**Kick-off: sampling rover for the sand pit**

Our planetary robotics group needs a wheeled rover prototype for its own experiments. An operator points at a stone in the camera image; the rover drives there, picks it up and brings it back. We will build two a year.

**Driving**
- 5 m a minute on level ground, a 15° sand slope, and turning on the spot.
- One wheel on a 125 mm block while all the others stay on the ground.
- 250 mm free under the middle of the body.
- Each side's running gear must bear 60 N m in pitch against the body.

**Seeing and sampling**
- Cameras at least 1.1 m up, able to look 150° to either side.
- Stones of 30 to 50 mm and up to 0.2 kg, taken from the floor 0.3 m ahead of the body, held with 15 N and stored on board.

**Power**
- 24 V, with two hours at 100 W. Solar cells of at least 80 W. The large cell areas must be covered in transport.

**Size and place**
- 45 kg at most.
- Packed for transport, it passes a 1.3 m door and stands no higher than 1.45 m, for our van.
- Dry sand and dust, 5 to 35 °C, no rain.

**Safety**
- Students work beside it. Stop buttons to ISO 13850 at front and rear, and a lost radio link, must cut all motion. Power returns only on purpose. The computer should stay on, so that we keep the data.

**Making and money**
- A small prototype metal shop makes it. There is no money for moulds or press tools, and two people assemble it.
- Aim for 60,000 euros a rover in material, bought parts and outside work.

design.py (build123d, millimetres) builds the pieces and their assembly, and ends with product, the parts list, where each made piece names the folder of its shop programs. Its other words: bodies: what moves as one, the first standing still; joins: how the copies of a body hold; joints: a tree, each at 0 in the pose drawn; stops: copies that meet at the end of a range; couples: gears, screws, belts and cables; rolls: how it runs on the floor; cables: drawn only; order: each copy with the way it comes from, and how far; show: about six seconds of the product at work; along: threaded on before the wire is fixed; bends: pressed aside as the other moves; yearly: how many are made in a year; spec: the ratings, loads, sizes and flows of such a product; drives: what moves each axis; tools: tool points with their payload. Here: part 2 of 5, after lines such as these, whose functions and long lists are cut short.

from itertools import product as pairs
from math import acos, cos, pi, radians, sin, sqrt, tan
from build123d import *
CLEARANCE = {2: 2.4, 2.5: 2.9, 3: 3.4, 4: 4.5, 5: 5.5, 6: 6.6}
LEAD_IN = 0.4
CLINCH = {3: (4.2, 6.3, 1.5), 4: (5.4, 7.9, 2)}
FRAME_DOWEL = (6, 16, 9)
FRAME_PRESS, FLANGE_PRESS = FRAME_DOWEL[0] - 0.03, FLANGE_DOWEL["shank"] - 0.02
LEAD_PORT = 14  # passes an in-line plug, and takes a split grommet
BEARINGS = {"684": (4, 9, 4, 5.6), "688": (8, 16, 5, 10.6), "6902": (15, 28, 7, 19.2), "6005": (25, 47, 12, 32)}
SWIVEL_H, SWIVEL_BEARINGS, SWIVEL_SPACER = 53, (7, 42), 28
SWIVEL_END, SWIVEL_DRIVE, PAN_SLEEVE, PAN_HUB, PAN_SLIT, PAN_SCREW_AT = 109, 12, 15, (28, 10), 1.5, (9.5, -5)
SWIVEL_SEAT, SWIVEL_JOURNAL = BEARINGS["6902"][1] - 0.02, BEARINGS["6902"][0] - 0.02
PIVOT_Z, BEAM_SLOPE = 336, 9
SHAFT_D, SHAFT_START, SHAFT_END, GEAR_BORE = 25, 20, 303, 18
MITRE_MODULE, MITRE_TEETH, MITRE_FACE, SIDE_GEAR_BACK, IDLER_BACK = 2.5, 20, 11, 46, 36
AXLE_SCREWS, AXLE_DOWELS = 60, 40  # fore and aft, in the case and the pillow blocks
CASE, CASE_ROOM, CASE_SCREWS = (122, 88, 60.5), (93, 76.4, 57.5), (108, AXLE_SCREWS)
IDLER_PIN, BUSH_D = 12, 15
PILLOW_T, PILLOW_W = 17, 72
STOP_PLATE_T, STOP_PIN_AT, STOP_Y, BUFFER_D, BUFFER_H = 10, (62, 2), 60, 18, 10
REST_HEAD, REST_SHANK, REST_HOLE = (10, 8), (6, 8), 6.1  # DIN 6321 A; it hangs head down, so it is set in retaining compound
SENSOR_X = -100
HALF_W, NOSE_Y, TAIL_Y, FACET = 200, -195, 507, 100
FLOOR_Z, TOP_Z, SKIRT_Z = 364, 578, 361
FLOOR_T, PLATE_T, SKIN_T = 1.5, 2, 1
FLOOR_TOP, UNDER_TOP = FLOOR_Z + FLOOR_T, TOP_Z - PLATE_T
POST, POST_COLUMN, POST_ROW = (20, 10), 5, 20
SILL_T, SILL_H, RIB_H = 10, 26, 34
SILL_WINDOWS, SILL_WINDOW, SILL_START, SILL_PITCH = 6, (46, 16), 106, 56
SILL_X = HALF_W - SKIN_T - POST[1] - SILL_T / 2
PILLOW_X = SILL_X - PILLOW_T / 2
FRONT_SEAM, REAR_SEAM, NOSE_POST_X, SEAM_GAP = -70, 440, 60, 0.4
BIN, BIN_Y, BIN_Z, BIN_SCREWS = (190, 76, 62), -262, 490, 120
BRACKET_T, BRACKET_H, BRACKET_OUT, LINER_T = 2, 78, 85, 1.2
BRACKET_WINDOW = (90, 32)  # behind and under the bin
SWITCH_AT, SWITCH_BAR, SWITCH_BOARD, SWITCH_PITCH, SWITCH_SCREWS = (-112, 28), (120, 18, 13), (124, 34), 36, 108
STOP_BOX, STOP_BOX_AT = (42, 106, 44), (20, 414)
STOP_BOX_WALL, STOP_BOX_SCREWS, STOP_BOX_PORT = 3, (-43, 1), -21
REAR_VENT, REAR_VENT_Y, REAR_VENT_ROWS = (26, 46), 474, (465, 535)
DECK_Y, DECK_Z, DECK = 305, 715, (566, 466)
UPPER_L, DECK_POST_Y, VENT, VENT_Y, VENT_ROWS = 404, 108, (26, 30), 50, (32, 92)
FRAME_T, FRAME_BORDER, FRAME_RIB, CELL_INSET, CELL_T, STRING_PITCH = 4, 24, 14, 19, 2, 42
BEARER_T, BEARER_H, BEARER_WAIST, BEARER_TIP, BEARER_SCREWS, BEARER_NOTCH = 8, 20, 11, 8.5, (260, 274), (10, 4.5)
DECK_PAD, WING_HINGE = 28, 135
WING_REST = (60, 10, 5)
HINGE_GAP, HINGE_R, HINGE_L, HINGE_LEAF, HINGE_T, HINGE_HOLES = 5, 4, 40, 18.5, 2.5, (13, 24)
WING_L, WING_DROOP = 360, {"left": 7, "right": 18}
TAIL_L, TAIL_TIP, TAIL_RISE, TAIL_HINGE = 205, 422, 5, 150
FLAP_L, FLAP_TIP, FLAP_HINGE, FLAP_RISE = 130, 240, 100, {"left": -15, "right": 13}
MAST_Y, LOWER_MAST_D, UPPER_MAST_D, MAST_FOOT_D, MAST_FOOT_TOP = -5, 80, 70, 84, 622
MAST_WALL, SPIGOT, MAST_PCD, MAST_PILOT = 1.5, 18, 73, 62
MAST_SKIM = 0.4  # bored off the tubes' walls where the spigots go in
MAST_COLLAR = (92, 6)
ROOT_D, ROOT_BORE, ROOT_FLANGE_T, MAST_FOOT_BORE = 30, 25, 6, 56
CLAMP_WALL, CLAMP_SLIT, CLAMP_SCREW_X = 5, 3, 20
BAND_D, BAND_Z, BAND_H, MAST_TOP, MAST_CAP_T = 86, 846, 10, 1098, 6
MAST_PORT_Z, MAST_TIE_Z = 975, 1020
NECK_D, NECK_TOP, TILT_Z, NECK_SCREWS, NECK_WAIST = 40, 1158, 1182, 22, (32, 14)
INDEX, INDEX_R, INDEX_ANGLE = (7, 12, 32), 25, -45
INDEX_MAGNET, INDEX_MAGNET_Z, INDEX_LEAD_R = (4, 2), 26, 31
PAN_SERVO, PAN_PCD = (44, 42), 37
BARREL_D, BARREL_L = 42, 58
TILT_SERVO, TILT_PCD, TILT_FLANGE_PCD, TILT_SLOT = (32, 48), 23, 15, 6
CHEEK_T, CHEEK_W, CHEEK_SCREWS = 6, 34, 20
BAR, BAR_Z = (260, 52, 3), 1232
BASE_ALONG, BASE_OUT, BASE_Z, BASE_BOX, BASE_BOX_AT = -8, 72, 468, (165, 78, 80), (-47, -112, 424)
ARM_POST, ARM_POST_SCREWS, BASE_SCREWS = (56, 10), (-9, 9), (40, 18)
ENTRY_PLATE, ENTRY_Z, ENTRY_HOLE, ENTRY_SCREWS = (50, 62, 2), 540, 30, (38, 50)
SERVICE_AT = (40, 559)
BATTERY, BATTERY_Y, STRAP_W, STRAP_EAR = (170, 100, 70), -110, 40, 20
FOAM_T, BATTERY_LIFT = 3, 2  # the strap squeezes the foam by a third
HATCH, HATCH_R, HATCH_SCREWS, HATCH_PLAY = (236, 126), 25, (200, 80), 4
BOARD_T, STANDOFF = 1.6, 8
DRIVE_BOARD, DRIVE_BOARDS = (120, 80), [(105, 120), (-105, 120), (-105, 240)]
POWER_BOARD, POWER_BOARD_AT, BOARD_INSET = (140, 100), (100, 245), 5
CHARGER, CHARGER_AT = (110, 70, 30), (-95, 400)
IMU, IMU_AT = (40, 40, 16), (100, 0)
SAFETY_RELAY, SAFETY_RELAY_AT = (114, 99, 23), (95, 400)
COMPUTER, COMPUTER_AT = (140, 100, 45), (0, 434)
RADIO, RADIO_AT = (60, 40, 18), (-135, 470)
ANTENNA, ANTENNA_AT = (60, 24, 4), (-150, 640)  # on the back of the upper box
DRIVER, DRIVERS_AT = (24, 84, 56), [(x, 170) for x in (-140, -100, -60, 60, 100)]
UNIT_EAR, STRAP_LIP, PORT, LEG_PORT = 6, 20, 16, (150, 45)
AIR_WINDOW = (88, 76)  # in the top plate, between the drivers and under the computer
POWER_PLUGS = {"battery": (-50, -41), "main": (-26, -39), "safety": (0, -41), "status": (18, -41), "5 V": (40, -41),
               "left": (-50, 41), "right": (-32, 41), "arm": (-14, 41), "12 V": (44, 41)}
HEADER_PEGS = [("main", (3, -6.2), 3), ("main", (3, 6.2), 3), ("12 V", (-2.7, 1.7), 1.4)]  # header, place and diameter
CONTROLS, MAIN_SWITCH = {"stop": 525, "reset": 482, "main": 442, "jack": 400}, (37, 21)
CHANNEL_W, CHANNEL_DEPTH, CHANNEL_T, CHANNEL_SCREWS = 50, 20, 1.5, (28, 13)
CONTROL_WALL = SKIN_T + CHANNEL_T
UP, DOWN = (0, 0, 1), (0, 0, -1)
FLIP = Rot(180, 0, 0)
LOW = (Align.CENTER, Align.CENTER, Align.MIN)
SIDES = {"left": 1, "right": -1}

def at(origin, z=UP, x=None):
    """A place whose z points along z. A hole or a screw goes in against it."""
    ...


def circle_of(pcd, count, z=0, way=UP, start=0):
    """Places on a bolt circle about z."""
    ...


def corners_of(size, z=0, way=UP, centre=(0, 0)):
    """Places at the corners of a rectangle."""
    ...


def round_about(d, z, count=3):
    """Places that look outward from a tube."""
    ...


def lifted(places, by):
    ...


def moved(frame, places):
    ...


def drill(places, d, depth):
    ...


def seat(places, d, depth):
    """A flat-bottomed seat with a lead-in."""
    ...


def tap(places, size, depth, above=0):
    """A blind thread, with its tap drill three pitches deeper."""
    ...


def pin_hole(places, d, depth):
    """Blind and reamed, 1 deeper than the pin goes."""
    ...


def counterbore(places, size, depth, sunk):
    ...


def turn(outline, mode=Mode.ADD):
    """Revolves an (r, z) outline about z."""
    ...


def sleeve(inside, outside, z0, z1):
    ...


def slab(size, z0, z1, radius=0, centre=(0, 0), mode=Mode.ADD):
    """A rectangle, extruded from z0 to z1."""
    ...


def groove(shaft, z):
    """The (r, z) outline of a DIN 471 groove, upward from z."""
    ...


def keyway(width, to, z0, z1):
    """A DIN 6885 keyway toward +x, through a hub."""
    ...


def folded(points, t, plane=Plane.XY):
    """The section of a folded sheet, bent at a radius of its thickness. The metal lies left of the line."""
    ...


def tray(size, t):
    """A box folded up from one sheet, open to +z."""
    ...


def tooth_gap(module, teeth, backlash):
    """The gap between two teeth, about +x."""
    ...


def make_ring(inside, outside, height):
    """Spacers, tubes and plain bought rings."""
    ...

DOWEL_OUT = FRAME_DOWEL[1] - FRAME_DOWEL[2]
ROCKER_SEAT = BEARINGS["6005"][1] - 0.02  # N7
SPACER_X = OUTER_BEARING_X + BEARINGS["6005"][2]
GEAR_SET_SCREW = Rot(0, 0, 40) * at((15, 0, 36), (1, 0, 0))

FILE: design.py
def mitre_gear(back, bore_d):
    """The teeth and hub of a mitre gear whose cone has its apex at the origin; a tooth lies on +x."""
    m, cone = MITRE_MODULE, MITRE_MODULE * MITRE_TEETH / sqrt(2)
    toe = 1 - MITRE_FACE / cone
    point = lambda height, share=1: (share * (cone + height) / sqrt(2), share * (cone - height) / sqrt(2))
    heel, front = point(-1.8 * m), point(-1.8 * m, toe)
    turn([(bore_d / 2, front[1]), front, point(m, toe), point(m), heel, (15, heel[1]), (15, back), (bore_d / 2, back)])
    back_cone = Plane((0, 0, cone * sqrt(2)), x_dir=(1, 0, -1), z_dir=(1, 0, 1))
    gap = back_cone * tooth_gap(m, MITRE_TEETH * sqrt(2), 0.1)
    cutter = Solid.make_loft([gap.outer_wire().transform_geometry(Matrix([[s, 0, 0, 0], [0, s, 0, 0], [0, 0, s, 0]])) for s in (toe - 0.05, 1.05)], True)
    add([cutter.rotate(Axis.Z, 360 * (k + 0.5) / MITRE_TEETH) for k in range(MITRE_TEETH)], mode=Mode.SUBTRACT)


def make_side_gear():
    with BuildPart() as gear:
        mitre_gear(SIDE_GEAR_BACK, GEAR_BORE)
        keyway(6, 11.8, 0, SIDE_GEAR_BACK)
        drill([GEAR_SET_SCREW], 4, 7)
    return gear.part


def make_idler_gear():
    with BuildPart() as gear:
        mitre_gear(IDLER_BACK, BUSH_D)
    return gear.part


def make_idler_bush():
    r, outside = IDLER_PIN / 2, BUSH_D / 2 - 0.04
    with BuildPart() as bush:
        turn([(r, 21), (outside - LEAD_IN, 21), (outside, 21 + LEAD_IN), (outside, IDLER_BACK), (12, IDLER_BACK), (12, IDLER_BACK + 2), (r, IDLER_BACK + 2)])
    return bush.part


def make_idler_pin():
    r, half = IDLER_PIN / 2 - 0.02, CASE[1] / 2
    with BuildPart() as pin:
        turn([(0, -half - 3), (8, -half - 3), (8, -half), (r, -half), *[(min(x, r), z) for x, z in groove(IDLER_PIN, half)], (r, half + 3 - LEAD_IN), (r - LEAD_IN, half + 3), (0, half + 3)])
    return pin.part


CASE_DOWELS = [Pos(i * CASE_SCREWS[0] / 2, i * AXLE_DOWELS / 2, FLOOR_Z) for i in (-1, 1)]


def make_differential_case():
    """Open above, where the floor closes it. The origin is the middle of the gears."""
    top = FLOOR_Z - PIVOT_Z
    with BuildPart() as case:
        slab(CASE, top - CASE[2], top, 5)
        slab(CASE_ROOM, top - CASE_ROOM[2], top, 9, mode=Mode.SUBTRACT)
        ends = [at((i * CASE[0] / 2, 0, 0), (i, 0, 0)) for i in (-1, 1)]
        seat(ends, ROCKER_SEAT, BEARINGS["6005"][2])
        drill(ends, 41, 20)
        drill([at((0, CASE[1] / 2, 0), (0, 1, 0))], IDLER_PIN, CASE[1])
        tap(corners_of(CASE_SCREWS, top), 5, 12)
        pin_hole(lifted(CASE_DOWELS, -PIVOT_Z), FRAME_PRESS, DOWEL_OUT)
    return case.part


PILLOW_HOLES = [at((j * AXLE_SCREWS / 2, FLOOR_Z - PIVOT_Z, SILL_X), (0, 1, 0)) for j in (-1, 1)]


def make_pillow_block():
    top, half, r, wrap = FLOOR_Z - PIVOT_Z, PILLOW_W / 2, 28, radians(25)
    x, y = r * cos(wrap), -r * sin(wrap)
    with BuildPart() as block:
        with BuildSketch(Plane.XY.offset(PILLOW_X)):
            with BuildLine():
                Polyline((x, y), (half, 10), (half, top), (-half, top), (-half, 10), (-x, y))
                ThreePointArc((-x, y), (0, -r), (x, y))
            make_face()
        extrude(amount=PILLOW_T, dir=UP)
        seat([at((0, 0, PILLOW_X), DOWN)], ROCKER_SEAT, SPACER_X - PILLOW_X)
        drill([Pos(0, 0, PILLOW_X + PILLOW_T)], 41, PILLOW_T)
        tap(PILLOW_HOLES, 5, 12)
        pin_hole([at((j * AXLE_DOWELS / 2, top, SILL_X), (0, 1, 0)) for j in (-1, 1)], FRAME_DOWEL[0], DOWEL_OUT)
    return block.part


def make_rest_button():
    """With its shank toward -z."""
    r, shank, top, end = REST_HEAD[0] / 2, REST_SHANK[0] / 2, REST_HEAD[1], -REST_SHANK[1]
    with BuildPart() as button:
        turn([(0, end), (shank - LEAD_IN, end), (shank, end + 1), (shank, 0), (r, 0), (r, top - LEAD_IN), (r - LEAD_IN, top), (0, top)])
    return button.part


# ---------------------------------------------------------------- body

POST_X = HALF_W - SKIN_T - POST[1] / 2
POST_L, UPPER_H = UNDER_TOP - FLOOR_TOP, DECK_Z - FRAME_T - TOP_Z
DECK_POST_L = UPPER_H - BEARER_H
# A post's -y looks outward
SIDE_POSTS = [Pos(i * POST_X, y, FLOOR_TOP) * Rot(0, 0, 90 * i) for y in (FRONT_SEAM, REAR_SEAM) for i in (1, -1)]
NOSE_POSTS = [Pos(i * NOSE_POST_X, NOSE_Y + SKIN_T + POST[1] / 2, FLOOR_TOP) for i in (1, -1)]
DECK_POSTS = [Pos(i * POST_X, DECK_Y + j * DECK_POST_Y, TOP_Z) * Rot(0, 0, 90 * i) for j in (-1, 1) for i in (1, -1)]
# The right facet of the nose: x along it, y into the body
FACET_FRAME = Pos(FACET / 2 - HALF_W, NOSE_Y + FACET / 2, 0) * Rot(0, 0, -45)
ARM_POST_AT = FACET_FRAME * Pos(BASE_ALONG, SKIN_T + ARM_POST[1] / 2, FLOOR_TOP)
OUTWARD = (0, -1, 0)
BASE_HOLES = [at((BASE_ALONG + i * BASE_SCREWS[0] / 2, 0, BASE_Z - 22 + k * BASE_SCREWS[1] / 2), OUTWARD) for i, k in pairs((-1, 1), repeat=2)]
ENTRY = at((BASE_ALONG, 0, ENTRY_Z), OUTWARD, (1, 0, 0))
ENTRY_WALL = ENTRY_PLATE[2] + SKIN_T + ARM_POST[1]
SERVICE = at((SERVICE_AT[0], 0, SERVICE_AT[1]), OUTWARD, (1, 0, 0))
# The black box on the left facet: y is up, z looks outward. The front stop button stands on it, clear of all panels
STOP_BOX_FRAME = Pos(HALF_W - FACET / 2, NOSE_Y + FACET / 2, 0) * Rot(0, 0, 45) * at((STOP_BOX_AT[0], 0, STOP_BOX_AT[1]), OUTWARD, (1, 0, 0))
STOP_BOX_HOLES, STOP_BOX_LEAD = [Pos(0, y, 0) for y in STOP_BOX_SCREWS], STOP_BOX_FRAME * Pos(0, STOP_BOX_PORT, 0)
STOP_BOX_NUTS = [STOP_BOX_FRAME * hole * FLIP for hole in lifted(STOP_BOX_HOLES, -SKIN_T)]
FRONT_STOP = at((0, STOP_BOX[1] / 2, STOP_BOX[2] / 2 + 1), (0, 1, 0), (1, 0, 0))
REAR_PLACES = {name: at((0, TAIL_Y, z), (0, 1, 0), UP) for name, z in CONTROLS.items()}
CHANNEL_FRAME = at((0, TAIL_Y - SKIN_T, FLOOR_TOP + POST_L / 2), OUTWARD, (1, 0, 0))
CHANNEL_NUTS = {j: [at((i * CHANNEL_SCREWS[0] / 2, j * (POST_L / 2 - CHANNEL_T), CHANNEL_SCREWS[1]), (0, -j, 0)) for i in (-1, 1)] for j in (-1, 1)}
CHANNEL_FOOT, CHANNEL_HEAD = [[CHANNEL_FRAME * nut * FLIP for nut in lifted(CHANNEL_NUTS[j], -CHANNEL_T - t)] for j, t in ((-1, FLOOR_T), (1, PLATE_T))]
LEAD_VENTS = {i: at((i * HALF_W, DECK_Y + UPPER_L / 2 - VENT_Y, TOP_Z + VENT_ROWS[1]), (i, 0, 0), (0, i, 0)) for i in (1, -1)}
ANTENNA_PLACE = at((ANTENNA_AT[0], DECK_Y + UPPER_L / 2, ANTENNA_AT[1]), (0, 1, 0), (-1, 0, 0))
LEG_PORTS = corners_of((2 * LEG_PORT[0], 2 * LEG_PORT[1]), FLOOR_TOP)
SENSOR_PORT, TOP_PORTS = Pos(SENSOR_X, 45, FLOOR_TOP), [Pos(24, -104, TOP_Z), Pos(SWITCH_AT[0], SWITCH_AT[1] + 40, TOP_Z)]


def skin_holes(length, rows, columns=(-1, 1)):
    """On the outside of the skin, before a post."""
    heights = [POST_ROW + k * (length - 2 * POST_ROW) / (rows - 1) for k in range(rows)]
    return [at((i * POST_COLUMN, -POST[1] / 2 - SKIN_T, z), OUTWARD) for z in heights for i in columns]


def post_ends(posts, z, way, spread=(0,)):
    return [post * at((x, 0, z), way) for post in posts for x in spread]


def post_feet(z, way):
    return post_ends(SIDE_POSTS + NOSE_POSTS, z, way) + post_ends([ARM_POST_AT], z, way, ARM_POST_SCREWS)


def board_holes(size, centre=(0, 0), z=0):
    return corners_of([s - 2 * BOARD_INSET for s in size], z, centre=centre)


def ear_holes(size, centre=(0, 0), z=0):
    """A bought box has an ear at each end of its longer side."""
    along = Vector(size[0] / 2 + UNIT_EAR, 0) if size[0] >= size[1] else Vector(0, size[1] / 2 + UNIT_EAR)
    return [Pos(Vector(*centre, z) + along * i) for i in (-1, 1)]


SIDE_HOLES = [post * hole for post in SIDE_POSTS for hole in skin_holes(POST_L, 3)]
NOSE_HOLES = [post * hole for post in NOSE_POSTS for hole in skin_holes(POST_L, 3)]
UPPER_HOLES = [post * hole for post in DECK_POSTS for hole in skin_holes(DECK_POST_L, 2)]
BRACKET_HOLES = [hole for hole in NOSE_HOLES if hole.position.Z > BIN_Z]
BIN_HOLES = [Pos(i * BIN_SCREWS / 2, BIN_Y, BIN_Z) for i in (-1, 1)]
STRAP_HOLES = [Pos(i * (BATTERY[0] + STRAP_EAR + 6) / 2, BATTERY_Y, FLOOR_Z) for i in (-1, 1)]
HATCH_NUTS = corners_of(HATCH_SCREWS, FLOOR_TOP, centre=(0, BATTERY_Y))
SWITCH_HOLES = [Pos(i * SWITCH_SCREWS / 2, 0, 0) for i in (-1, 1)]
AXLE_HOLES = corners_of(CASE_SCREWS, FLOOR_TOP) + corners_of((2 * SILL_X, AXLE_SCREWS), FLOOR_TOP)
SILLS, RIBS = [Pos(i * SILL_X, 0, FLOOR_TOP) for i in (1, -1)], [Pos(0, j * AXLE_SCREWS / 2, FLOOR_TOP) for j in (1, -1)]
SILL_FEET = [at((0, SILL_START + (k + 0.5) * SILL_PITCH, 0), DOWN) for k in (0, 2, 4)]
SILL_DOWELS = [at((0, j * AXLE_DOWELS / 2, 0), DOWN) for j in (-1, 1)]
SILL_STOPS = [at((0, j * STOP_Y, 0), DOWN) for j in (-1, 1)]
SILL_HOLES = [sill * foot for sill in SILLS for foot in SILL_FEET]
# A sill is screwed to the posts from inside, through the holes whose other half takes the skin's screws
SILL_POST_HOLES = [hole * Pos(0, 0, -SKIN_T - POST[1] - SILL_T) * FLIP for hole in SIDE_HOLES if hole.position.Z < FLOOR_TOP + SILL_H]
BOARDS = [(DRIVE_BOARD, centre) for centre in DRIVE_BOARDS] + [(POWER_BOARD, POWER_BOARD_AT)]
ANGLE_SENSOR = (20, 24, 8)
FLOOR_UNITS = {"Inertial unit": (IMU, IMU_AT), "Charger": (CHARGER, CHARGER_AT), "Safety relay": (SAFETY_RELAY, SAFETY_RELAY_AT)}
TOP_UNITS = [("Computer", COMPUTER, COMPUTER_AT), ("Radio", RADIO, RADIO_AT), *(("Motor driver", DRIVER, centre) for centre in DRIVERS_AT)]
# Clinch nuts, on the far side of each sheet
FLOOR_NUTS = [hole * FLIP for size, centre in FLOOR_UNITS.values() for hole in ear_holes(size, centre, FLOOR_Z)]
SENSOR_NUTS, STRAP_NUTS = ear_holes(ANGLE_SENSOR, (SENSOR_X, 0), FLOOR_TOP), [hole * FLIP for hole in lifted(STRAP_HOLES, -FLOOR_T)]
TOP_NUTS = [hole * FLIP for _, size, centre in TOP_UNITS for hole in ear_holes(size, centre, UNDER_TOP)] + [Pos(*SWITCH_AT, UNDER_TOP) * hole * FLIP for hole in SWITCH_HOLES]
BIN_NUTS = [hole * FLIP for hole in lifted(BIN_HOLES, -BRACKET_T)]


def between(holes, y0, y1):
    return [hole for hole in holes if y0 < hole.position.Y < y1]


def body_plan(inset):
    half, nose, cut = HALF_W - inset, NOSE_Y + inset, FACET - inset * (2 - sqrt(2))
    with BuildSketch() as plan:
        Polygon((half - cut, nose), (half, nose + cut), (half, TAIL_Y - inset), (-half, TAIL_Y - inset), (-half, nose + cut), (cut - half, nose), align=None)
        fillet(plan.vertices(), 2)
    return plan.sketch


def make_floor():
    with BuildPart() as floor:
        with BuildSketch(Plane.XY.offset(FLOOR_Z)):
            add(body_plan(SKIN_T + 0.2))
            with Locations((0, BATTERY_Y)):  # the battery and its strap come out downward
                RectangleRounded(BATTERY[0] + 2 * HATCH_PLAY, BATTERY[1] + 2 * HATCH_PLAY, 6, mode=Mode.SUBTRACT)
                RectangleRounded(BATTERY[0] + 2 * (STRAP_EAR + HATCH_PLAY + 2), STRAP_W + 2 * HATCH_PLAY, 4, mode=Mode.SUBTRACT)
        extrude(amount=FLOOR_T)
        drill(post_feet(0, UP) + lifted(SILL_HOLES, FLOOR_T), CLEARANCE[4], FLOOR_T)
        drill(AXLE_HOLES, CLEARANCE[5], FLOOR_T)
        drill(CHANNEL_FOOT, CLEARANCE[3], FLOOR_T)
        drill([hole for size, centre in BOARDS for hole in board_holes(size, centre, FLOOR_TOP)] + FLOOR_NUTS + SENSOR_NUTS, CLINCH[3][0], FLOOR_T)
        drill(HATCH_NUTS, CLINCH[4][0], FLOOR_T)
        drill(lifted(CASE_DOWELS + [sill * pin for sill in SILLS for pin in SILL_DOWELS], FLOOR_T), FRAME_DOWEL[0], FLOOR_T)
        drill(lifted([sill * stop for sill in SILLS for stop in SILL_STOPS], FLOOR_T), REST_HOLE, FLOOR_T)
        drill([*LEG_PORTS, SENSOR_PORT], PORT, FLOOR_T)
    return floor.part


def make_battery_hatch():
    """Carries the battery, and shuts the floor from below."""
    with BuildPart() as hatch:
        slab(HATCH, FLOOR_Z - FLOOR_T, FLOOR_Z, HATCH_R, (0, BATTERY_Y))
        drill(lifted(HATCH_NUTS, -FLOOR_T), CLEARANCE[4], FLOOR_T)
        drill(STRAP_HOLES, CLINCH[4][0], FLOOR_T)
    return hatch.part


def make_sill():
    """Carries the body from its posts to the pillow block, and takes the rocker's stops."""
    with BuildPart() as sill:
        with BuildSketch(Plane.YZ):
            with Locations(((FRONT_SEAM + REAR_SEAM) / 2, SILL_H / 2)):
                Rectangle(REAR_SEAM - FRONT_SEAM + POST[0], SILL_H)
            with Locations(*[(SILL_START + k * SILL_PITCH, SILL_H / 2) for k in range(SILL_WINDOWS)]):
                SlotOverall(*SILL_WINDOW, mode=Mode.SUBTRACT)
        extrude(amount=SILL_T / 2, both=True)
        drill([SILLS[0].inverse() * hole for hole in SILL_POST_HOLES if hole.position.X > 0], CLEARANCE[3], SILL_T)
        drill([Pos(0, j * AXLE_SCREWS / 2, SILL_H) for j in (-1, 1)], CLEARANCE[5], SILL_H)
        tap(SILL_FEET, 4, 9)
        pin_hole(SILL_STOPS, REST_HOLE, REST_SHANK[1] - FLOOR_T)
        pin_hole(SILL_DOWELS, FRAME_PRESS, FRAME_DOWEL[2])
    return sill.part


def make_cross_rib():
    """Lies on both sills and holds up the differential, which the rocker shafts lever down."""
    end, foot = SILL_X + SILL_T / 2, CASE[0] / 2
    half = [(foot, 0), (end - SILL_T - 2, SILL_H), (end, SILL_H), (end, RIB_H)]
    with BuildPart() as rib:
        with BuildSketch(Plane.XZ):
            Polygon(*half, *[(-x, z) for x, z in half[::-1]], align=None)
            with Locations((0, RIB_H / 2)):
                SlotOverall(CASE_SCREWS[0] - 20, RIB_H - 12, mode=Mode.SUBTRACT)
        extrude(amount=SILL_T / 2, both=True)
        drill([Pos(i * x, 0, RIB_H) for x in (CASE_SCREWS[0] / 2, SILL_X) for i in (-1, 1)], CLEARANCE[5], RIB_H)
    return rib.part


def make_top_plate():
    with BuildPart() as top:
        with BuildSketch(Plane.XY.offset(UNDER_TOP)):
            add(body_plan(0))
            with Locations((0, DECK_Y)):
                RectangleRounded(2 * HALF_W - 60, 140, 12, mode=Mode.SUBTRACT)  # way between the two boxes
            with Locations((0, DRIVERS_AT[0][1]), COMPUTER_AT):
                RectangleRounded(*AIR_WINDOW, 12, mode=Mode.SUBTRACT)
        extrude(amount=PLATE_T)
        drill(post_feet(POST_L + PLATE_T, UP) + post_ends(DECK_POSTS, 0, UP), CLEARANCE[4], PLATE_T)
        drill([Pos(0, MAST_Y, TOP_Z)], MAST_PILOT + 0.3, PLATE_T)
        drill(moved(Pos(0, MAST_Y), circle_of(MAST_PCD, 6, TOP_Z)), CLEARANCE[5], PLATE_T)
        drill(CHANNEL_HEAD, CLEARANCE[3], PLATE_T)
        drill(TOP_NUTS, CLINCH[3][0], PLATE_T)
        drill(TOP_PORTS, PORT, PLATE_T)
    return top.part


def make_post(length, rows):
    with BuildPart() as post:
        slab(POST, 0, length)
        tap([at((0, 0, 0), DOWN), Pos(0, 0, length)], 4, 11)
        drill(lifted(skin_holes(length, rows), -SKIN_T), 3, POST[1])
    return post.part


def make_body_post():
    return make_post(POST_L, 3)


def make_deck_post():
    return make_post(DECK_POST_L, 2)


def make_arm_post():
    """Stands behind the right facet and carries the arm."""
    back = ARM_POST_AT.inverse() * FACET_FRAME
    with BuildPart() as post:
        slab(ARM_POST, 0, POST_L)
        tap(post_ends([Location()], 0, DOWN, ARM_POST_SCREWS) + post_ends([Location()], POST_L, UP, ARM_POST_SCREWS), 4, 8)
        drill(lifted(moved(back, BASE_HOLES), -SKIN_T), CLEARANCE[5], ARM_POST[1])
        drill([back * ENTRY * Pos(0, 0, -SKIN_T)], ENTRY_HOLE, ARM_POST[1])
        drill(moved(back * ENTRY, corners_of(ENTRY_SCREWS, -SKIN_T)), 3, ARM_POST[1])
    return post.part


def make_nose_panel():
    seam, corner = FRONT_SEAM - SEAM_GAP / 2, NOSE_Y + FACET
    with BuildPart() as panel:
        line = [(-HALF_W, seam), (-HALF_W, corner), (FACET - HALF_W, NOSE_Y), (HALF_W - FACET, NOSE_Y), (HALF_W, corner), (HALF_W, seam)]
        extrude(folded(line, SKIN_T, Plane.XY.offset(SKIRT_Z)), UNDER_TOP - SKIRT_Z, dir=UP)
        drill(between(SIDE_HOLES, NOSE_Y, FRONT_SEAM) + NOSE_HOLES + moved(FACET_FRAME * ENTRY, corners_of(ENTRY_SCREWS)), CLEARANCE[3], SKIN_T)
        drill(moved(FACET_FRAME, BASE_HOLES), CLEARANCE[5], SKIN_T)
        drill([FACET_FRAME * ENTRY], ENTRY_HOLE, SKIN_T)
        drill([FACET_FRAME * SERVICE], 12.2, SKIN_T)
        drill(STOP_BOX_NUTS, CLINCH[3][0], SKIN_T)
        drill([STOP_BOX_LEAD], LEAD_PORT, SKIN_T)
    return panel.part


def make_stop_box():
    """Open toward the facet."""
    depth = STOP_BOX[2]
    with BuildPart() as box:
        slab(STOP_BOX, 0, depth, 4)
        slab([size - 2 * STOP_BOX_WALL for size in STOP_BOX], 0, depth - STOP_BOX_WALL, 1, mode=Mode.SUBTRACT)
        with Locations(*STOP_BOX_HOLES):
            Cylinder(5, depth, align=LOW)
        counterbore(lifted(STOP_BOX_HOLES, depth), 3, depth, depth - 4)
        drill([FRONT_STOP], 22.3, STOP_BOX_WALL)  # IEC 60947-5-1 hole of 22
    return box.part

def bearer_notches():
    for j in (-1, 1):
        slab((DECK[0], BEARER_T + 1), TOP_Z + DECK_POST_L - 0.5, DECK_Z, centre=(0, DECK_Y + j * DECK_POST_Y), mode=Mode.SUBTRACT)


def make_side(y0, y1, z0, z1, holes, notched=False):
    """A flat side, drawn on the left of the rover."""
    with BuildPart() as panel:
        slab((SKIN_T, y1 - y0 - SEAM_GAP), z0, z1, centre=(HALF_W - SKIN_T / 2, (y0 + y1) / 2))
        drill([hole for hole in between(holes, y0, y1) if hole.position.X > 0], CLEARANCE[3], SKIN_T)
        if notched:
            bearer_notches()
    return panel.part


def make_side_panel():
    return make_side(FRONT_SEAM, REAR_SEAM, SKIRT_Z, UNDER_TOP, SIDE_HOLES)


def control_holes(switch_room=0.2):
    drill([REAR_PLACES["stop"]], 22.3, CONTROL_WALL)  # IEC 60947-5-1 hole of 22
    drill([REAR_PLACES["reset"]], 12.2, CONTROL_WALL)
    drill([REAR_PLACES["jack"]], 8.2, CONTROL_WALL)
    with Locations(REAR_PLACES["main"]):
        Box(MAIN_SWITCH[0] + switch_room, MAIN_SWITCH[1] + 0.2, 2 * CONTROL_WALL, mode=Mode.SUBTRACT)


def make_control_channel():
    """Takes a blow on the stop button into the floor and the top plate, in their own planes."""
    with BuildPart() as channel:
        tray((CHANNEL_W, POST_L, CHANNEL_DEPTH), CHANNEL_T)
        drill(CHANNEL_NUTS[-1] + CHANNEL_NUTS[1], CLINCH[3][0], CHANNEL_T)
        with Locations(CHANNEL_FRAME.inverse()):
            control_holes(switch_room=3)  # clears the switch's catches
    return channel.part


def make_rear_panel():
    seam = REAR_SEAM + SEAM_GAP / 2
    with BuildPart() as panel:
        line = [(HALF_W, seam), (HALF_W, TAIL_Y), (-HALF_W, TAIL_Y), (-HALF_W, seam)]
        extrude(folded(line, SKIN_T, Plane.XY.offset(SKIRT_Z)), UNDER_TOP - SKIRT_Z, dir=UP)
        drill(between(SIDE_HOLES, REAR_SEAM, TAIL_Y), CLEARANCE[3], SKIN_T)
        control_holes()
        with BuildSketch(Plane.YZ):
            with Locations(*[(REAR_VENT_Y, z) for z in REAR_VENT_ROWS]):
                RectangleRounded(*REAR_VENT, 4)
        extrude(amount=HALF_W, both=True, mode=Mode.SUBTRACT)
    return panel.part


def make_upper_end():
    """The front of the upper box; turned round, its back."""
    seam, front = DECK_Y - DECK_POST_Y - SEAM_GAP / 2, DECK_Y - UPPER_L / 2
    with BuildPart() as panel:
        line = [(-HALF_W, seam), (-HALF_W, front), (HALF_W, front), (HALF_W, seam)]
        extrude(folded(line, SKIN_T, Plane.XY.offset(TOP_Z)), UPPER_H, dir=UP)
        bearer_notches()
        drill(between(UPPER_HOLES, front, seam), CLEARANCE[3], SKIN_T)
        with BuildSketch(Plane.YZ):
            with Locations(*[(front + VENT_Y, TOP_Z + z) for z in VENT_ROWS]):
                RectangleRounded(*VENT, 4)
        extrude(amount=HALF_W, both=True, mode=Mode.SUBTRACT)
    return panel.part


def make_vent_edging():
    """Lines the vent that the solar leads pass; the sheet lies below z = 0."""
    with BuildPart() as edging:
        slab(VENT, -SKIN_T, 0, 4)
        for z in (0, -SKIN_T - 1):
            slab([side + 3 for side in VENT], z, z + 1, 5.5)
        slab([side - 3 for side in VENT], -SKIN_T - 1, 1, 2.5, mode=Mode.SUBTRACT)
    return edging.part


def make_upper_side():
    return make_side(DECK_Y - DECK_POST_Y, DECK_Y + DECK_POST_Y, TOP_Z, TOP_Z + UPPER_H, UPPER_HOLES, notched=True)


def make_bin_bracket():
    under = BIN_Z - BRACKET_T
    with BuildPart() as bracket:
        line = [(NOSE_Y - BRACKET_OUT, under), (NOSE_Y, under), (NOSE_Y, under + BRACKET_H)]
        extrude(folded(line, BRACKET_T, Plane.YZ), BIN[0] / 2 - 5, both=True)
        drill(lifted(BRACKET_HOLES, BRACKET_T), CLEARANCE[3], BRACKET_T)
        drill(BIN_NUTS, CLINCH[3][0], BRACKET_T)
        for place in (Pos(0, NOSE_Y - BRACKET_OUT / 2 - 9, BIN_Z), at((0, NOSE_Y - BRACKET_T, under + BRACKET_H / 2 - 10), OUTWARD, (1, 0, 0))):
            with BuildSketch(Plane(place)):
                RectangleRounded(*BRACKET_WINDOW, 8)
            extrude(amount=-BRACKET_T, mode=Mode.SUBTRACT)
    return bracket.part


def make_sample_bin():
    with BuildPart() as box:
        tray(BIN, SKIN_T)
        drill([Pos(i * BIN_SCREWS / 2, 0, SKIN_T) for i in (-1, 1)], CLEARANCE[3], SKIN_T)
    return box.part


def make_bin_liner():
    size = [side - 2 * SKIN_T - 0.6 for side in BIN]
    with BuildPart() as liner:
        slab(size, SKIN_T, BIN[2], 2)
        chamfer(liner.edges().group_by(Axis.Z)[0], 0.8)
        slab([side - 2 * LINER_T for side in size], SKIN_T + LINER_T, BIN[2], 1, mode=Mode.SUBTRACT)
        drill([Pos(i * BIN_SCREWS / 2, 0, SKIN_T + LINER_T) for i in (-1, 1)], CLEARANCE[3], LINER_T)
    return liner.part


def make_entry_plate():
    with BuildPart() as plate:
        slab(ENTRY_PLATE, 0, ENTRY_PLATE[2], 2)
        drill([Pos(0, 0, ENTRY_PLATE[2])], ENTRY_HOLE, ENTRY_PLATE[2])
        drill(corners_of(ENTRY_SCREWS, ENTRY_PLATE[2]), CLEARANCE[3], ENTRY_PLATE[2])
    return plate.part


# ---------------------------------------------------------------- electrics

def make_battery():
    with BuildPart() as battery:
        slab(BATTERY, 0, BATTERY[2])
        fillet(battery.edges(), 4)
    return battery.part


def make_battery_foam():
    with BuildPart() as foam:
        slab([side - 10 for side in BATTERY], 0, FOAM_T)
    return foam.part


def make_battery_strap():
    half, deep, top, t = BATTERY[0] / 2 + 0.5, BATTERY[1] / 2 + 0.5, BATTERY[2] + BATTERY_LIFT, SKIN_T
    with BuildPart() as strap:
        line = [(-half - STRAP_EAR - 3, 0), (-half, 0), (-half, top), (half, top), (half, 0), (half + STRAP_EAR + 3, 0)]
        extrude(folded(line, t, Plane.XZ), STRAP_W / 2, both=True)
        line = [(-deep, top - STRAP_LIP), (-deep, top), (deep, top), (deep, top - STRAP_LIP)]
        extrude(folded(line, t, Plane.YZ), STRAP_W / 2, both=True)
        drill([Pos(hole.position.X, 0, t) for hole in STRAP_HOLES], CLEARANCE[4], t)
    return strap.part


def make_unit(size):
    """A bought box with two ears."""
    plate = (size[0] + 4 * UNIT_EAR, min(size[1], 20)) if size[0] >= size[1] else (min(size[0], 20), size[1] + 4 * UNIT_EAR)
    with BuildPart() as unit:
        slab(size, 0, size[2], 2)
        slab(plate, 0, 2, 2)
        drill(ear_holes(size, z=2), CLEARANCE[3], 2)
    return unit.part


def make_antenna():
    with BuildPart() as antenna:
        slab(ANTENNA, 0, ANTENNA[2], 3)
    return antenna.part


def make_board(size):
    with BuildPart() as board:
        slab(size, 0, BOARD_T, 2)
        drill(board_holes(size, z=BOARD_T), 3.2, BOARD_T)
    return board.part


def make_drive_board():
    return make_board(DRIVE_BOARD)


def make_head_board():
    return make_board(DRIVE_BOARD)


def make_power_board():
    with BuildPart() as board:
        add(make_board(POWER_BOARD))
        for header, place, d in HEADER_PEGS:
            drill([Pos(*POWER_PLUGS[header], BOARD_T) * Pos(*place)], d, BOARD_T)
    return board.part


def make_switch_board():
    with BuildPart() as board:
        slab(SWITCH_BOARD, 0, BOARD_T, 2)
        drill(lifted(SWITCH_HOLES, BOARD_T), 3.2, BOARD_T)
    return board.part


BUTTONS = [Pos(k * SWITCH_PITCH, 0, 0) for k in (-1, 0, 1)]


def make_switch_bar():
    with BuildPart() as bar:
        slab(SWITCH_BAR, 0, SWITCH_BAR[2], 3)
        slab((SWITCH_SCREWS - 14, SWITCH_BAR[1] - 4), 0, SWITCH_BAR[2] - 2, 1, mode=Mode.SUBTRACT)
        drill(lifted(BUTTONS, SWITCH_BAR[2]), 11.6, 2)
        counterbore(lifted(SWITCH_HOLES, SWITCH_BAR[2]), 3, SWITCH_BAR[2], 2)
    return bar.part


def make_button():
    with BuildPart() as button:
        slab((12, 12), 0, 7)
        Cylinder(5.5, SWITCH_BAR[2] + 2, align=LOW)
    return button.part


def make_stop_button():
    with BuildPart() as button:
        turn([(0, -34), (9.5, -34), (9.5, -12), (11, -12), (11, 0), (14.5, 0), (14.5, 8), (9, 8), (9, 14), (20, 16), (20, 22), (12, 27), (0, 28)])
    return button.part


def make_main_switch():
    half = MAIN_SWITCH[0] / 2 - 2
    with BuildPart() as switch:
        slab(MAIN_SWITCH, -22, 0)
        slab((20, 6.3), -32, -22)
        with BuildSketch(Plane.XZ):  # the two catches
            Polygon((-half - 3, -SKIN_T), (-half - 2, -10), (half + 2, -10), (half + 3, -SKIN_T), align=None)
        extrude(amount=4, both=True)
        slab([side + 4 for side in MAIN_SWITCH], 0, 2)
        with BuildSketch(Plane.XZ):
            Polygon((-half, 2), (half, 2), (half, 9), (-half, 4), align=None)
        extrude(amount=9, both=True)
    return switch.part


def make_reset_button():
    with BuildPart() as button:
        turn([(0, -18), (5, -18), (5, -8), (6, -8), (6, 0), (8.5, 0), (8.5, 3), (4.5, 3), (4.5, 5), (0, 5)])
    return button.part


def make_jack():
    with BuildPart() as jack:
        turn([(0, -13), (3.25, -13), (3.25, -8), (4, -8), (4, 0), (5, 0), (5, 2), (2.8, 2), (2.8, -7), (0, -7)])
    return jack.part


def make_service_socket():
    with BuildPart() as socket:
        turn([(0, -14), (5, -14), (5, -8), (6, -8), (6, 0), (8, 0), (8, 2), (6, 2), (6, 9), (4, 9), (4, 2), (0, 2)])
    return socket.part


# ---------------------------------------------------------------- solar deck: a panel's y is its hinge line, and it reaches toward +x

EDGE = HINGE_GAP
DECK_OUTLINE = [(i * DECK[0] / 2, j * DECK[1] / 2) for i, j in ((-1, -1), (1, -1), (1, 1), (-1, 1))]
WING_OUTLINE = [(EDGE, -DECK[1] / 2), (EDGE + WING_L, -DECK[1] / 2), (EDGE + WING_L, DECK[1] / 2), (EDGE, DECK[1] / 2)]
TAIL_OUTLINE = [(EDGE, -DECK[0] / 2), (EDGE + TAIL_L, -TAIL_TIP / 2), (EDGE + TAIL_L, TAIL_TIP / 2), (EDGE, DECK[0] / 2)]
FLAP_OUTLINE = [(EDGE, -WING_L / 2), (EDGE + FLAP_L, WING_L / 2 - FLAP_TIP), (EDGE + FLAP_L, WING_L / 2), (EDGE, WING_L / 2)]
WING_LINES = {side: Pos(i * (DECK[0] / 2 + EDGE), 0, 0) * Rot(0, 0, 90 - 90 * i) for side, i in SIDES.items()}
TAIL_LINE = Pos(0, DECK[1] / 2 + EDGE, 0) * Rot(0, 0, 90)
FLAP_LINES = {side: Pos(EDGE + WING_L / 2, i * (DECK[1] / 2 + EDGE), 0) * Rot(0, 0, 90 * i) for side, i in SIDES.items()}


def hinge_holes(spread, leaf, z=0):
    """The holes of two hinges; leaf is -1 on the fixed side and 1 on the moving one."""
    return [Pos(leaf * HINGE_HOLES[0], i * spread + j * HINGE_HOLES[1] / 2, z) for i, j in pairs((-1, 1), repeat=2)]


def make_frame(outline, ribs, holes, pads=()):
    with BuildPart() as frame:
        with BuildSketch() as plan:
            rim = Polygon(*outline, align=None)
            fillet(plan.vertices(), 3)
            with BuildSketch(mode=Mode.SUBTRACT) as windows:
                add(offset(rim, -FRAME_BORDER, kind=Kind.INTERSECTION, mode=Mode.PRIVATE))
                for y in ribs:
                    with Locations((0, y)):
                        Rectangle(2 * DECK[0], FRAME_RIB, mode=Mode.SUBTRACT)
                for pad in pads:
                    with Locations(pad):
                        Rectangle(DECK_PAD, DECK_PAD, mode=Mode.SUBTRACT)
                fillet(windows.vertices(), 5)
        extrude(amount=FRAME_T)
        drill(lifted(holes, FRAME_T), 3, FRAME_T)
    return frame.part


BEARERS = [Pos(0, j * DECK_POST_Y, 0) for j in (-1, 1)]
BEARER_HOLES = [Pos(i * x, 0, 0) for i in (-1, 1) for x in BEARER_SCREWS]
BEARER_SEATS = [Pos(i * POST_X, 0, -BEARER_NOTCH[1]) for i in (-1, 1)]


def make_deck_bearer():
    """Lies on two posts, below z = 0, and reaches out under the frame's borders, which are screwed to it from below."""
    end = DECK[0] / 2 - 2
    half = [(POST_X - 60, -BEARER_WAIST), (POST_X - 14, -BEARER_H), (POST_X + 10, -BEARER_H), (BEARER_SCREWS[0] - 7, -BEARER_TIP), (end, -BEARER_TIP), (end, 0)]
    with BuildPart() as bearer:
        with BuildSketch(Plane.XZ):
            Polygon(*half, *[(-x, z) for x, z in half[::-1]], align=None)
            with GridLocations(2 * POST_X, 0, 2, 1):
                RectangleRounded(BEARER_NOTCH[0], 2 * BEARER_NOTCH[1], 1.2, mode=Mode.SUBTRACT)
        extrude(amount=BEARER_T / 2, both=True)
        drill(BEARER_SEATS, CLEARANCE[4], BEARER_H)
        drill(BEARER_HOLES, CLEARANCE[3], BEARER_TIP)
    return bearer.part


def make_deck_frame():
    """Its ribs lie on the bearers, and four pads on the corners of the upper box."""
    holes = [line * hole for line in WING_LINES.values() for hole in hinge_holes(WING_HINGE, -1)] + moved(TAIL_LINE, hinge_holes(TAIL_HINGE, -1))
    pads = [(i * (HALF_W - DECK_PAD / 2), j * (DECK[1] / 2 - FRAME_BORDER)) for i, j in pairs((-1, 1), repeat=2)]
    return make_frame(DECK_OUTLINE, (-DECK_POST_Y, DECK_POST_Y), holes + [bearer * hole for bearer in BEARERS for hole in BEARER_HOLES], pads)


def make_wing_frame():
    return make_frame(WING_OUTLINE, (0,), hinge_holes(WING_HINGE, 1) + moved(FLAP_LINES["left"], hinge_holes(FLAP_HINGE, -1)))


# Where the wing that is folded last meets the tip of the other
WING_RESTS = [Pos(DECK[0] + EDGE - WING_L, j * (DECK[1] - CELL_INSET) / 2, 0) for j in (-1, 1)]


def make_wing_rest():
    with BuildPart() as rest:
        slab(WING_REST, 0, WING_REST[2], 2)
    return rest.part


def make_tail_frame():
    return make_frame(TAIL_OUTLINE, (), hinge_holes(TAIL_HINGE, 1))


def make_flap_frame():
    return make_frame(FLAP_OUTLINE, (), hinge_holes(FLAP_HINGE, 1))


def make_cells(outline, turned=False, halved=False):
    """A laminate of solar cells, with the gaps between its strings."""
    with BuildPart() as cells:
        with BuildSketch():
            Polygon(*[(x, -y if turned else y) for x, y in (outline[::-1] if turned else outline)], align=None)
            offset(amount=-CELL_INSET, kind=Kind.INTERSECTION)
        extrude(amount=CELL_T, dir=UP)
        box = cells.part.bounding_box()
        strings = round(box.size.Y / STRING_PITCH)
        with Locations((box.center().X, box.center().Y, CELL_T)), GridLocations(0, box.size.Y / strings, 1, strings - 1):
            Box(2 * box.size.X, 1.5, 0.6, mode=Mode.SUBTRACT)
        if halved:
            with Locations((box.center().X, box.center().Y, CELL_T)):
                Box(3, 2 * box.size.Y, 0.6, mode=Mode.SUBTRACT)
    return cells.part


def make_hinge_leaf(leaf):
    """One half of a torque hinge, whose axis lies HINGE_R above the frames."""
    knuckles = [(-HINGE_L / 2, -10), (10, HINGE_L / 2)] if leaf < 0 else [(-9.9, 9.9)]
    with BuildPart() as half:
        slab((HINGE_LEAF - HINGE_R - 0.3, HINGE_L), -HINGE_R, HINGE_T - HINGE_R, centre=(leaf * (HINGE_LEAF + HINGE_R + 0.3) / 2, 0))
        for y0, y1 in knuckles:
            slab((2 * HINGE_R, y1 - y0), -HINGE_R, HINGE_T - HINGE_R, centre=(leaf * (HINGE_R + 1), (y0 + y1) / 2))
            with Locations(at((0, y0, 0), (0, 1, 0))):
                Cylinder(HINGE_R, y1 - y0, align=LOW)
        with Locations(at((0, 0, 0), (0, 1, 0))):
            Cylinder(2, HINGE_L, mode=Mode.ADD if leaf < 0 else Mode.SUBTRACT)
        drill([Pos(leaf * HINGE_HOLES[0], j * HINGE_HOLES[1] / 2, HINGE_T - HINGE_R) for j in (-1, 1)], CLEARANCE[3], HINGE_T)
    return half.part


# ---------------------------------------------------------------- mast and head

LOWER_SPIGOT, UPPER_SPIGOT = [d / 2 - MAST_WALL + MAST_SKIM - 0.05 for d in (LOWER_MAST_D, UPPER_MAST_D)]
BAND_TOP, MAST_TUBE_TOP = BAND_Z + BAND_H, MAST_TOP - MAST_CAP_T
MAST_RINGS = [round_about(LOWER_MAST_D, MAST_FOOT_TOP + SPIGOT / 2), round_about(LOWER_MAST_D, BAND_Z - SPIGOT / 2),
              round_about(UPPER_MAST_D, BAND_TOP + SPIGOT / 2), round_about(UPPER_MAST_D, MAST_TUBE_TOP - SPIGOT / 2)]
MAST_PORT_AT = Rot(0, 0, 90) * at((UPPER_MAST_D / 2, 0, MAST_PORT_Z), (1, 0, 0))
PAN_FRAME = Pos(0, 0, MAST_TOP) * FLIP
PAN_SCREW = at((*PAN_SCREW_AT, SWIVEL_END - PAN_HUB[1] / 2), OUTWARD)
INDEX_FRAME = FLIP * Rot(0, 0, INDEX_ANGLE)  # on the cap, with z up
INDEX_SEAT = INDEX_FRAME * at((NECK_D / 2, 0, INDEX_MAGNET_Z), (1, 0, 0))
SWIVEL_CLIP = SWIVEL_BEARINGS[1] + BEARINGS["6902"][2]
TILT_DROP = TILT_Z - NECK_TOP
CHEEK_X, BAR_RISE = BARREL_L / 2 + 1, BAR_Z - TILT_Z


def make_mast_foot():
    top, r, collar, under = MAST_FOOT_TOP + SPIGOT, MAST_FOOT_BORE / 2, MAST_COLLAR[0] / 2, MAST_FOOT_TOP - MAST_COLLAR[1]
    with BuildPart() as foot:
        turn([(r, UNDER_TOP + 0.5), (MAST_PILOT / 2, UNDER_TOP + 0.5), (MAST_PILOT / 2, TOP_Z), (MAST_FOOT_D / 2, TOP_Z), (MAST_FOOT_D / 2, under), (collar, under),
              (collar, MAST_FOOT_TOP - 1), (collar - 1, MAST_FOOT_TOP), (LOWER_SPIGOT, MAST_FOOT_TOP), (LOWER_SPIGOT, top - 1), (LOWER_SPIGOT - 1, top),
              (35, top), (35, TOP_Z + 15), (r, TOP_Z + 15)])
        tap(circle_of(MAST_PCD, 6, TOP_Z, DOWN), 5, 10)
        drill(MAST_RINGS[0], 3, 8)
    return foot.part


RIB_TOP = FLOOR_TOP + RIB_H
CLAMP_HOLES = [hole for hole in AXLE_HOLES[:4] if hole.position.Y > 0]
CLAMP_EAR = (ROOT_D - CLAMP_SLIT) / 2 + CLAMP_WALL
CLAMP_SCREW = at((CLAMP_SCREW_X, MAST_Y - CLAMP_SLIT / 2 - CLAMP_EAR, RIB_TOP + SILL_T / 2), OUTWARD)
CLAMP_BORE, CLAMP_REACH = ROOT_D + 0.04, CLAMP_SCREW_X + 6


def make_mast_root():
    """Carries the mast on down to the axle's ribs, so that the top plate takes its moment only as a force in its own plane."""
    r, flange, pilot, under = ROOT_D / 2, MAST_FOOT_D / 2, MAST_FOOT_BORE / 2 - 0.04, UNDER_TOP - ROOT_FLANGE_T
    with BuildPart() as root:
        turn([(ROOT_BORE / 2, RIB_TOP), (r - 1, RIB_TOP), (r, RIB_TOP + 1), (r, under - 4), (r + 4, under), (flange, under), (flange, UNDER_TOP), (pilot, UNDER_TOP),
              (pilot, UNDER_TOP + 3 - LEAD_IN), (pilot - LEAD_IN, UNDER_TOP + 3), (pilot - 3, UNDER_TOP + 3), (ROOT_BORE / 2, UNDER_TOP - 1)])
        drill(circle_of(MAST_PCD, 6, UNDER_TOP), CLEARANCE[5], ROOT_FLANGE_T)
    return root.part


def make_mast_clamp(slit=True):
    """Lies on the ribs under two of the differential's screws; its slit ring is drawn shut on the mast's root."""
    x, y = CASE_SCREWS[0] / 2, AXLE_SCREWS / 2
    with BuildPart() as clamp:
        with BuildSketch(Plane.XY.offset(RIB_TOP)) as outline:
            with Locations((0, y)):
                SlotCenterToCenter(2 * x, 16)
                Rectangle(ROOT_D, y - MAST_Y, align=(Align.CENTER, Align.MAX))
            with Locations((CLAMP_REACH, MAST_Y - CLAMP_SLIT / 2 - CLAMP_EAR)):
                Rectangle(CLAMP_REACH + ROOT_D / 2 + CLAMP_WALL, CLAMP_SLIT + 2 * CLAMP_EAR, align=(Align.MAX, Align.MIN))
            fillet([v for v in outline.vertices() if abs(v.X) < ROOT_D / 2 + 1], 2.8)
            fillet(outline.vertices().group_by(Axis.Y)[0].sort_by(Axis.X)[0], ROOT_D / 2 + CLAMP_WALL)
        extrude(amount=SILL_T)
        seat([Pos(0, MAST_Y, RIB_TOP + SILL_T)], CLAMP_BORE, SILL_T)
        drill(lifted(CLAMP_HOLES, RIB_H + SILL_T), CLEARANCE[5], SILL_T)
        if slit:
            slab((CLAMP_REACH, CLAMP_SLIT), RIB_TOP, RIB_TOP + SILL_T, centre=(CLAMP_REACH / 2, MAST_Y), mode=Mode.SUBTRACT)
            drill([CLAMP_SCREW], CLEARANCE[5], CLAMP_EAR)
            drill([CLAMP_SCREW], 5, CLAMP_SLIT + 2 * CLAMP_EAR)
    return clamp.part


def mast_tube(d, z0, z1):
    sleeve(d - 2 * MAST_WALL, d, z0, z1)
    drill([at((0, 0, z0), DOWN), Pos(0, 0, z1)], d - 2 * (MAST_WALL - MAST_SKIM), SPIGOT + 1)


def make_lower_mast():
    with BuildPart() as tube:
        mast_tube(LOWER_MAST_D, MAST_FOOT_TOP, BAND_Z)
        drill(MAST_RINGS[0] + MAST_RINGS[1], CLEARANCE[3], 3)
    return tube.part


def make_mast_coupling():
    low, top = BAND_Z - SPIGOT, BAND_TOP + SPIGOT
    with BuildPart() as coupling:
        turn([(35, low), (LOWER_SPIGOT - 1, low), (LOWER_SPIGOT, low + 1), (LOWER_SPIGOT, BAND_Z), (BAND_D / 2, BAND_Z), (BAND_D / 2, BAND_TOP - 2), (BAND_D / 2 - 2, BAND_TOP),
              (UPPER_SPIGOT, BAND_TOP), (UPPER_SPIGOT, top - 1), (UPPER_SPIGOT - 1, top), (30, top), (30, BAND_Z + 4), (35, BAND_Z + 4)])
        drill(MAST_RINGS[1] + MAST_RINGS[2], 3, 8)
    return coupling.part


def make_upper_mast():
    with BuildPart() as tube:
        mast_tube(UPPER_MAST_D, BAND_TOP, MAST_TUBE_TOP)
        drill(MAST_RINGS[2] + MAST_RINGS[3], CLEARANCE[3], 3)
        drill([MAST_PORT_AT], PORT, 6)
    return tube.part


def make_mast_grommet():
    """As it sits in the round wall."""
    with BuildPart() as grommet:
        sleeve(UPPER_MAST_D - 2 * MAST_WALL - 3, UPPER_MAST_D + 3, MAST_PORT_Z - PORT, MAST_PORT_Z + PORT)
        with Locations(MAST_PORT_AT):
            Cylinder(PORT / 2 + 1.5, PORT, mode=Mode.INTERSECT)
            Cylinder(PORT / 2 - 2, PORT, mode=Mode.SUBTRACT)
        add(make_upper_mast(), mode=Mode.SUBTRACT)
    return grommet.part


def swivel_bore():
    """(r, z) from the seal's end: seat of an 18 x 26 x 4 seal, shoulder, and one seat for both 6902 bearings."""
    r = SWIVEL_SEAT / 2
    return [(13 + LEAD_IN, 0), (13, LEAD_IN), (13, 4), (12, 4), (12, SWIVEL_BEARINGS[0]), (r, SWIVEL_BEARINGS[0]), (r, SWIVEL_H - LEAD_IN), (r + LEAD_IN, SWIVEL_H)]


def swivel_journal(start):
    """(r, z) of the seal's land, the journal and the drive end."""
    r, journal, shoulder, end = SWIVEL_DRIVE / 2 - 0.01, SWIVEL_JOURNAL / 2, SWIVEL_BEARINGS[0], SWIVEL_H - 1
    return [(9, start), (9, shoulder - LEAD_IN), (9 - LEAD_IN, shoulder), (journal, shoulder), *[(min(x, journal), z) for x, z in groove(15, SWIVEL_CLIP)],
            (journal, end - LEAD_IN), (journal - LEAD_IN, end), (r, end), (r, SWIVEL_END - LEAD_IN), (r - LEAD_IN, SWIVEL_END), (0, SWIVEL_END)]


def make_swivel_spacer():
    return make_ring(24, 27.9, SWIVEL_SPACER)


def swivel_servo_seat():
    """The pilot that holds the lower bearing, and the room of the hollow output."""
    sleeve(23, 27.96, SWIVEL_CLIP, SWIVEL_H)
    drill([at((0, 0, SWIVEL_H), DOWN)], PAN_SLEEVE + 0.05, PAN_SERVO[1])


def make_hollow_output():
    """Its hub is slit, and one half of it is cut free of the sleeve."""
    r, hub, ear = PAN_HUB[0] / 2, SWIVEL_END - PAN_HUB[1], -PAN_SCREW_AT[1]
    with BuildPart() as output:
        sleeve(SWIVEL_DRIVE, PAN_SLEEVE, SWIVEL_H + 0.5, hub)
        sleeve(SWIVEL_DRIVE, PAN_HUB[0], hub, SWIVEL_END)
        slab((r, PAN_SLIT), hub - PAN_SLIT, SWIVEL_END, centre=(r / 2, 0), mode=Mode.SUBTRACT)
        slab((2 * r, r), hub - PAN_SLIT, hub, centre=(0, -r / 2), mode=Mode.SUBTRACT)
        counterbore(lifted([PAN_SCREW], r), 4, r + ear, r)
        drill([PAN_SCREW], 4, r + ear)
    return output.part


def make_mast_cap():
    """The housing of the pan swivel; its z points down the mast."""
    low = MAST_CAP_T + SPIGOT
    with BuildPart() as cap:
        turn([*swivel_bore(), (PAN_SERVO[0] / 2 + 1, SWIVEL_H), (PAN_SERVO[0] / 2 + 1, low), (UPPER_SPIGOT - 1, low), (UPPER_SPIGOT, low - 1),
              (UPPER_SPIGOT, MAST_CAP_T), (UPPER_MAST_D / 2, MAST_CAP_T), (UPPER_MAST_D / 2, 1), (UPPER_MAST_D / 2 - 1, 0)])
        tap(circle_of(PAN_PCD, 4, SWIVEL_H, start=45), 3, 10)
        tap(lifted(moved(PAN_FRAME.inverse(), MAST_RINGS[3]), UPPER_SPIGOT - UPPER_MAST_D / 2), 3, 7, above=1)
        tap(moved(INDEX_FRAME, ear_holes(INDEX, (INDEX_R, 0))), 3, 7)
        drill([INDEX_FRAME * Pos(INDEX_LEAD_R, 0, 0)], CLEARANCE[3], low)
    return cap.part


def make_pan_servo():
    with BuildPart() as servo:
        with Locations((0, 0, SWIVEL_H)):
            Cylinder(PAN_SERVO[0] / 2, PAN_SERVO[1], align=LOW)
        swivel_servo_seat()
        drill(circle_of(PAN_PCD, 4, SWIVEL_H + PAN_SERVO[1], start=45), CLEARANCE[3], PAN_SERVO[1])
    return servo.part


def make_neck():
    top = MAST_TOP - NECK_TOP
    waist, step = NECK_WAIST[0] / 2, top + NECK_WAIST[1]
    with BuildPart() as neck:
        turn([(0, top - 2), (4.98 - LEAD_IN, top - 2), (4.98, top - 2 + LEAD_IN), (4.98, top), (waist, top), (waist, step), (NECK_D / 2, step + NECK_D / 2 - waist),
              (NECK_D / 2, -1), *swivel_journal(-1)])
        pin_hole([INDEX_SEAT], INDEX_MAGNET[0] + 0.1, INDEX_MAGNET[1] - 0.8)
        tap(circle_of(NECK_SCREWS, 2, top, DOWN), 4, 10)
    return neck.part


BARREL_SCREWS = [at((0, -TILT_DROP + 3.5, k * NECK_SCREWS / 2), (0, 1, 0)) for k in (-1, 1)]
TILT_SERVO_BACK = BARREL_L / 2 - TILT_SERVO[1] - 3
TILT_SERVO_HOLES = circle_of(TILT_PCD, 4, -BARREL_L / 2, DOWN, 45)
TILT_PORT = at((BARREL_D / 2, 0, TILT_SERVO_BACK + 8), (1, 0, 0), UP)


def make_tilt_barrel():
    """z is the tilt axis, y is up."""
    half, r = BARREL_L / 2, BARREL_D / 2
    with BuildPart() as barrel:
        with BuildSketch():
            Circle(r)
            Rectangle(BARREL_D, TILT_DROP, align=(Align.CENTER, Align.MAX))
        extrude(amount=half, both=True)
        turn([(0, -half), (5, -half), (5, -half - 1.5), (4, -half - 1.5), (4, -half - 7), (0, -half - 7)])  # journal of a 688 bearing
        seat([Pos(0, 0, half)], TILT_SERVO[0] + 0.04, half - TILT_SERVO_BACK)
        counterbore(TILT_SERVO_HOLES, 3, half + TILT_SERVO_BACK, 3.2)
        counterbore(lifted(BARREL_SCREWS, r + TILT_DROP - 3.5), 4, r + TILT_DROP, r + TILT_DROP - 3.5)
        drill([at((0, -TILT_DROP, 0), (0, -1, 0))], 10, 2.5)
        with BuildSketch(Plane(TILT_PORT)):  # the servo's lead slides in along this slot
            SlotCenterPoint((BARREL_L / 2, 0), (0, 0), TILT_SLOT)
        extrude(amount=-TILT_SLOT, mode=Mode.SUBTRACT)
    return barrel.part


def make_tilt_servo():
    front = TILT_SERVO_BACK + TILT_SERVO[1]
    with BuildPart() as servo:
        with Locations((0, 0, TILT_SERVO_BACK)):
            Cylinder(TILT_SERVO[0] / 2, TILT_SERVO[1], align=LOW)
        drill([Pos(0, 0, front)], 22.05, 10)
        drill(circle_of(TILT_PCD, 4, TILT_SERVO_BACK, DOWN, 45), 3, 7)
    return servo.part


def make_tilt_flange():
    with BuildPart() as flange:
        start = TILT_SERVO_BACK + TILT_SERVO[1] - 9.95
        turn([(0, start), (11, start), (11, CHEEK_X), (3.98, CHEEK_X), (3.98, CHEEK_X + 2), (0, CHEEK_X + 2)])
        drill(circle_of(TILT_FLANGE_PCD, 4, CHEEK_X, start=45), 3, 7)
    return flange.part


def cheek():
    with BuildSketch() as outline:
        Circle(CHEEK_W / 2)
        Rectangle(CHEEK_W, BAR_RISE, align=(Align.CENTER, Align.MIN))
    extrude(outline.sketch, CHEEK_T, dir=UP)
    tap([at((i * CHEEK_SCREWS / 2, BAR_RISE, CHEEK_T / 2), (0, 1, 0)) for i in (-1, 1)], 3, 8)


def make_drive_cheek():
    with BuildPart() as plate:
        cheek()
        drill([Pos(0, 0, CHEEK_T)], 8, CHEEK_T)
        drill(circle_of(TILT_FLANGE_PCD, 4, CHEEK_T, start=45), CLEARANCE[3], CHEEK_T)
    return plate.part


def make_bearing_cheek():
    with BuildPart() as plate:
        cheek()
        drill([Pos(0, 0, CHEEK_T)], BEARINGS["688"][1], CHEEK_T)
    return plate.part


BAR_HOLES = corners_of((2 * CHEEK_X + CHEEK_T, CHEEK_SCREWS), BAR[2])
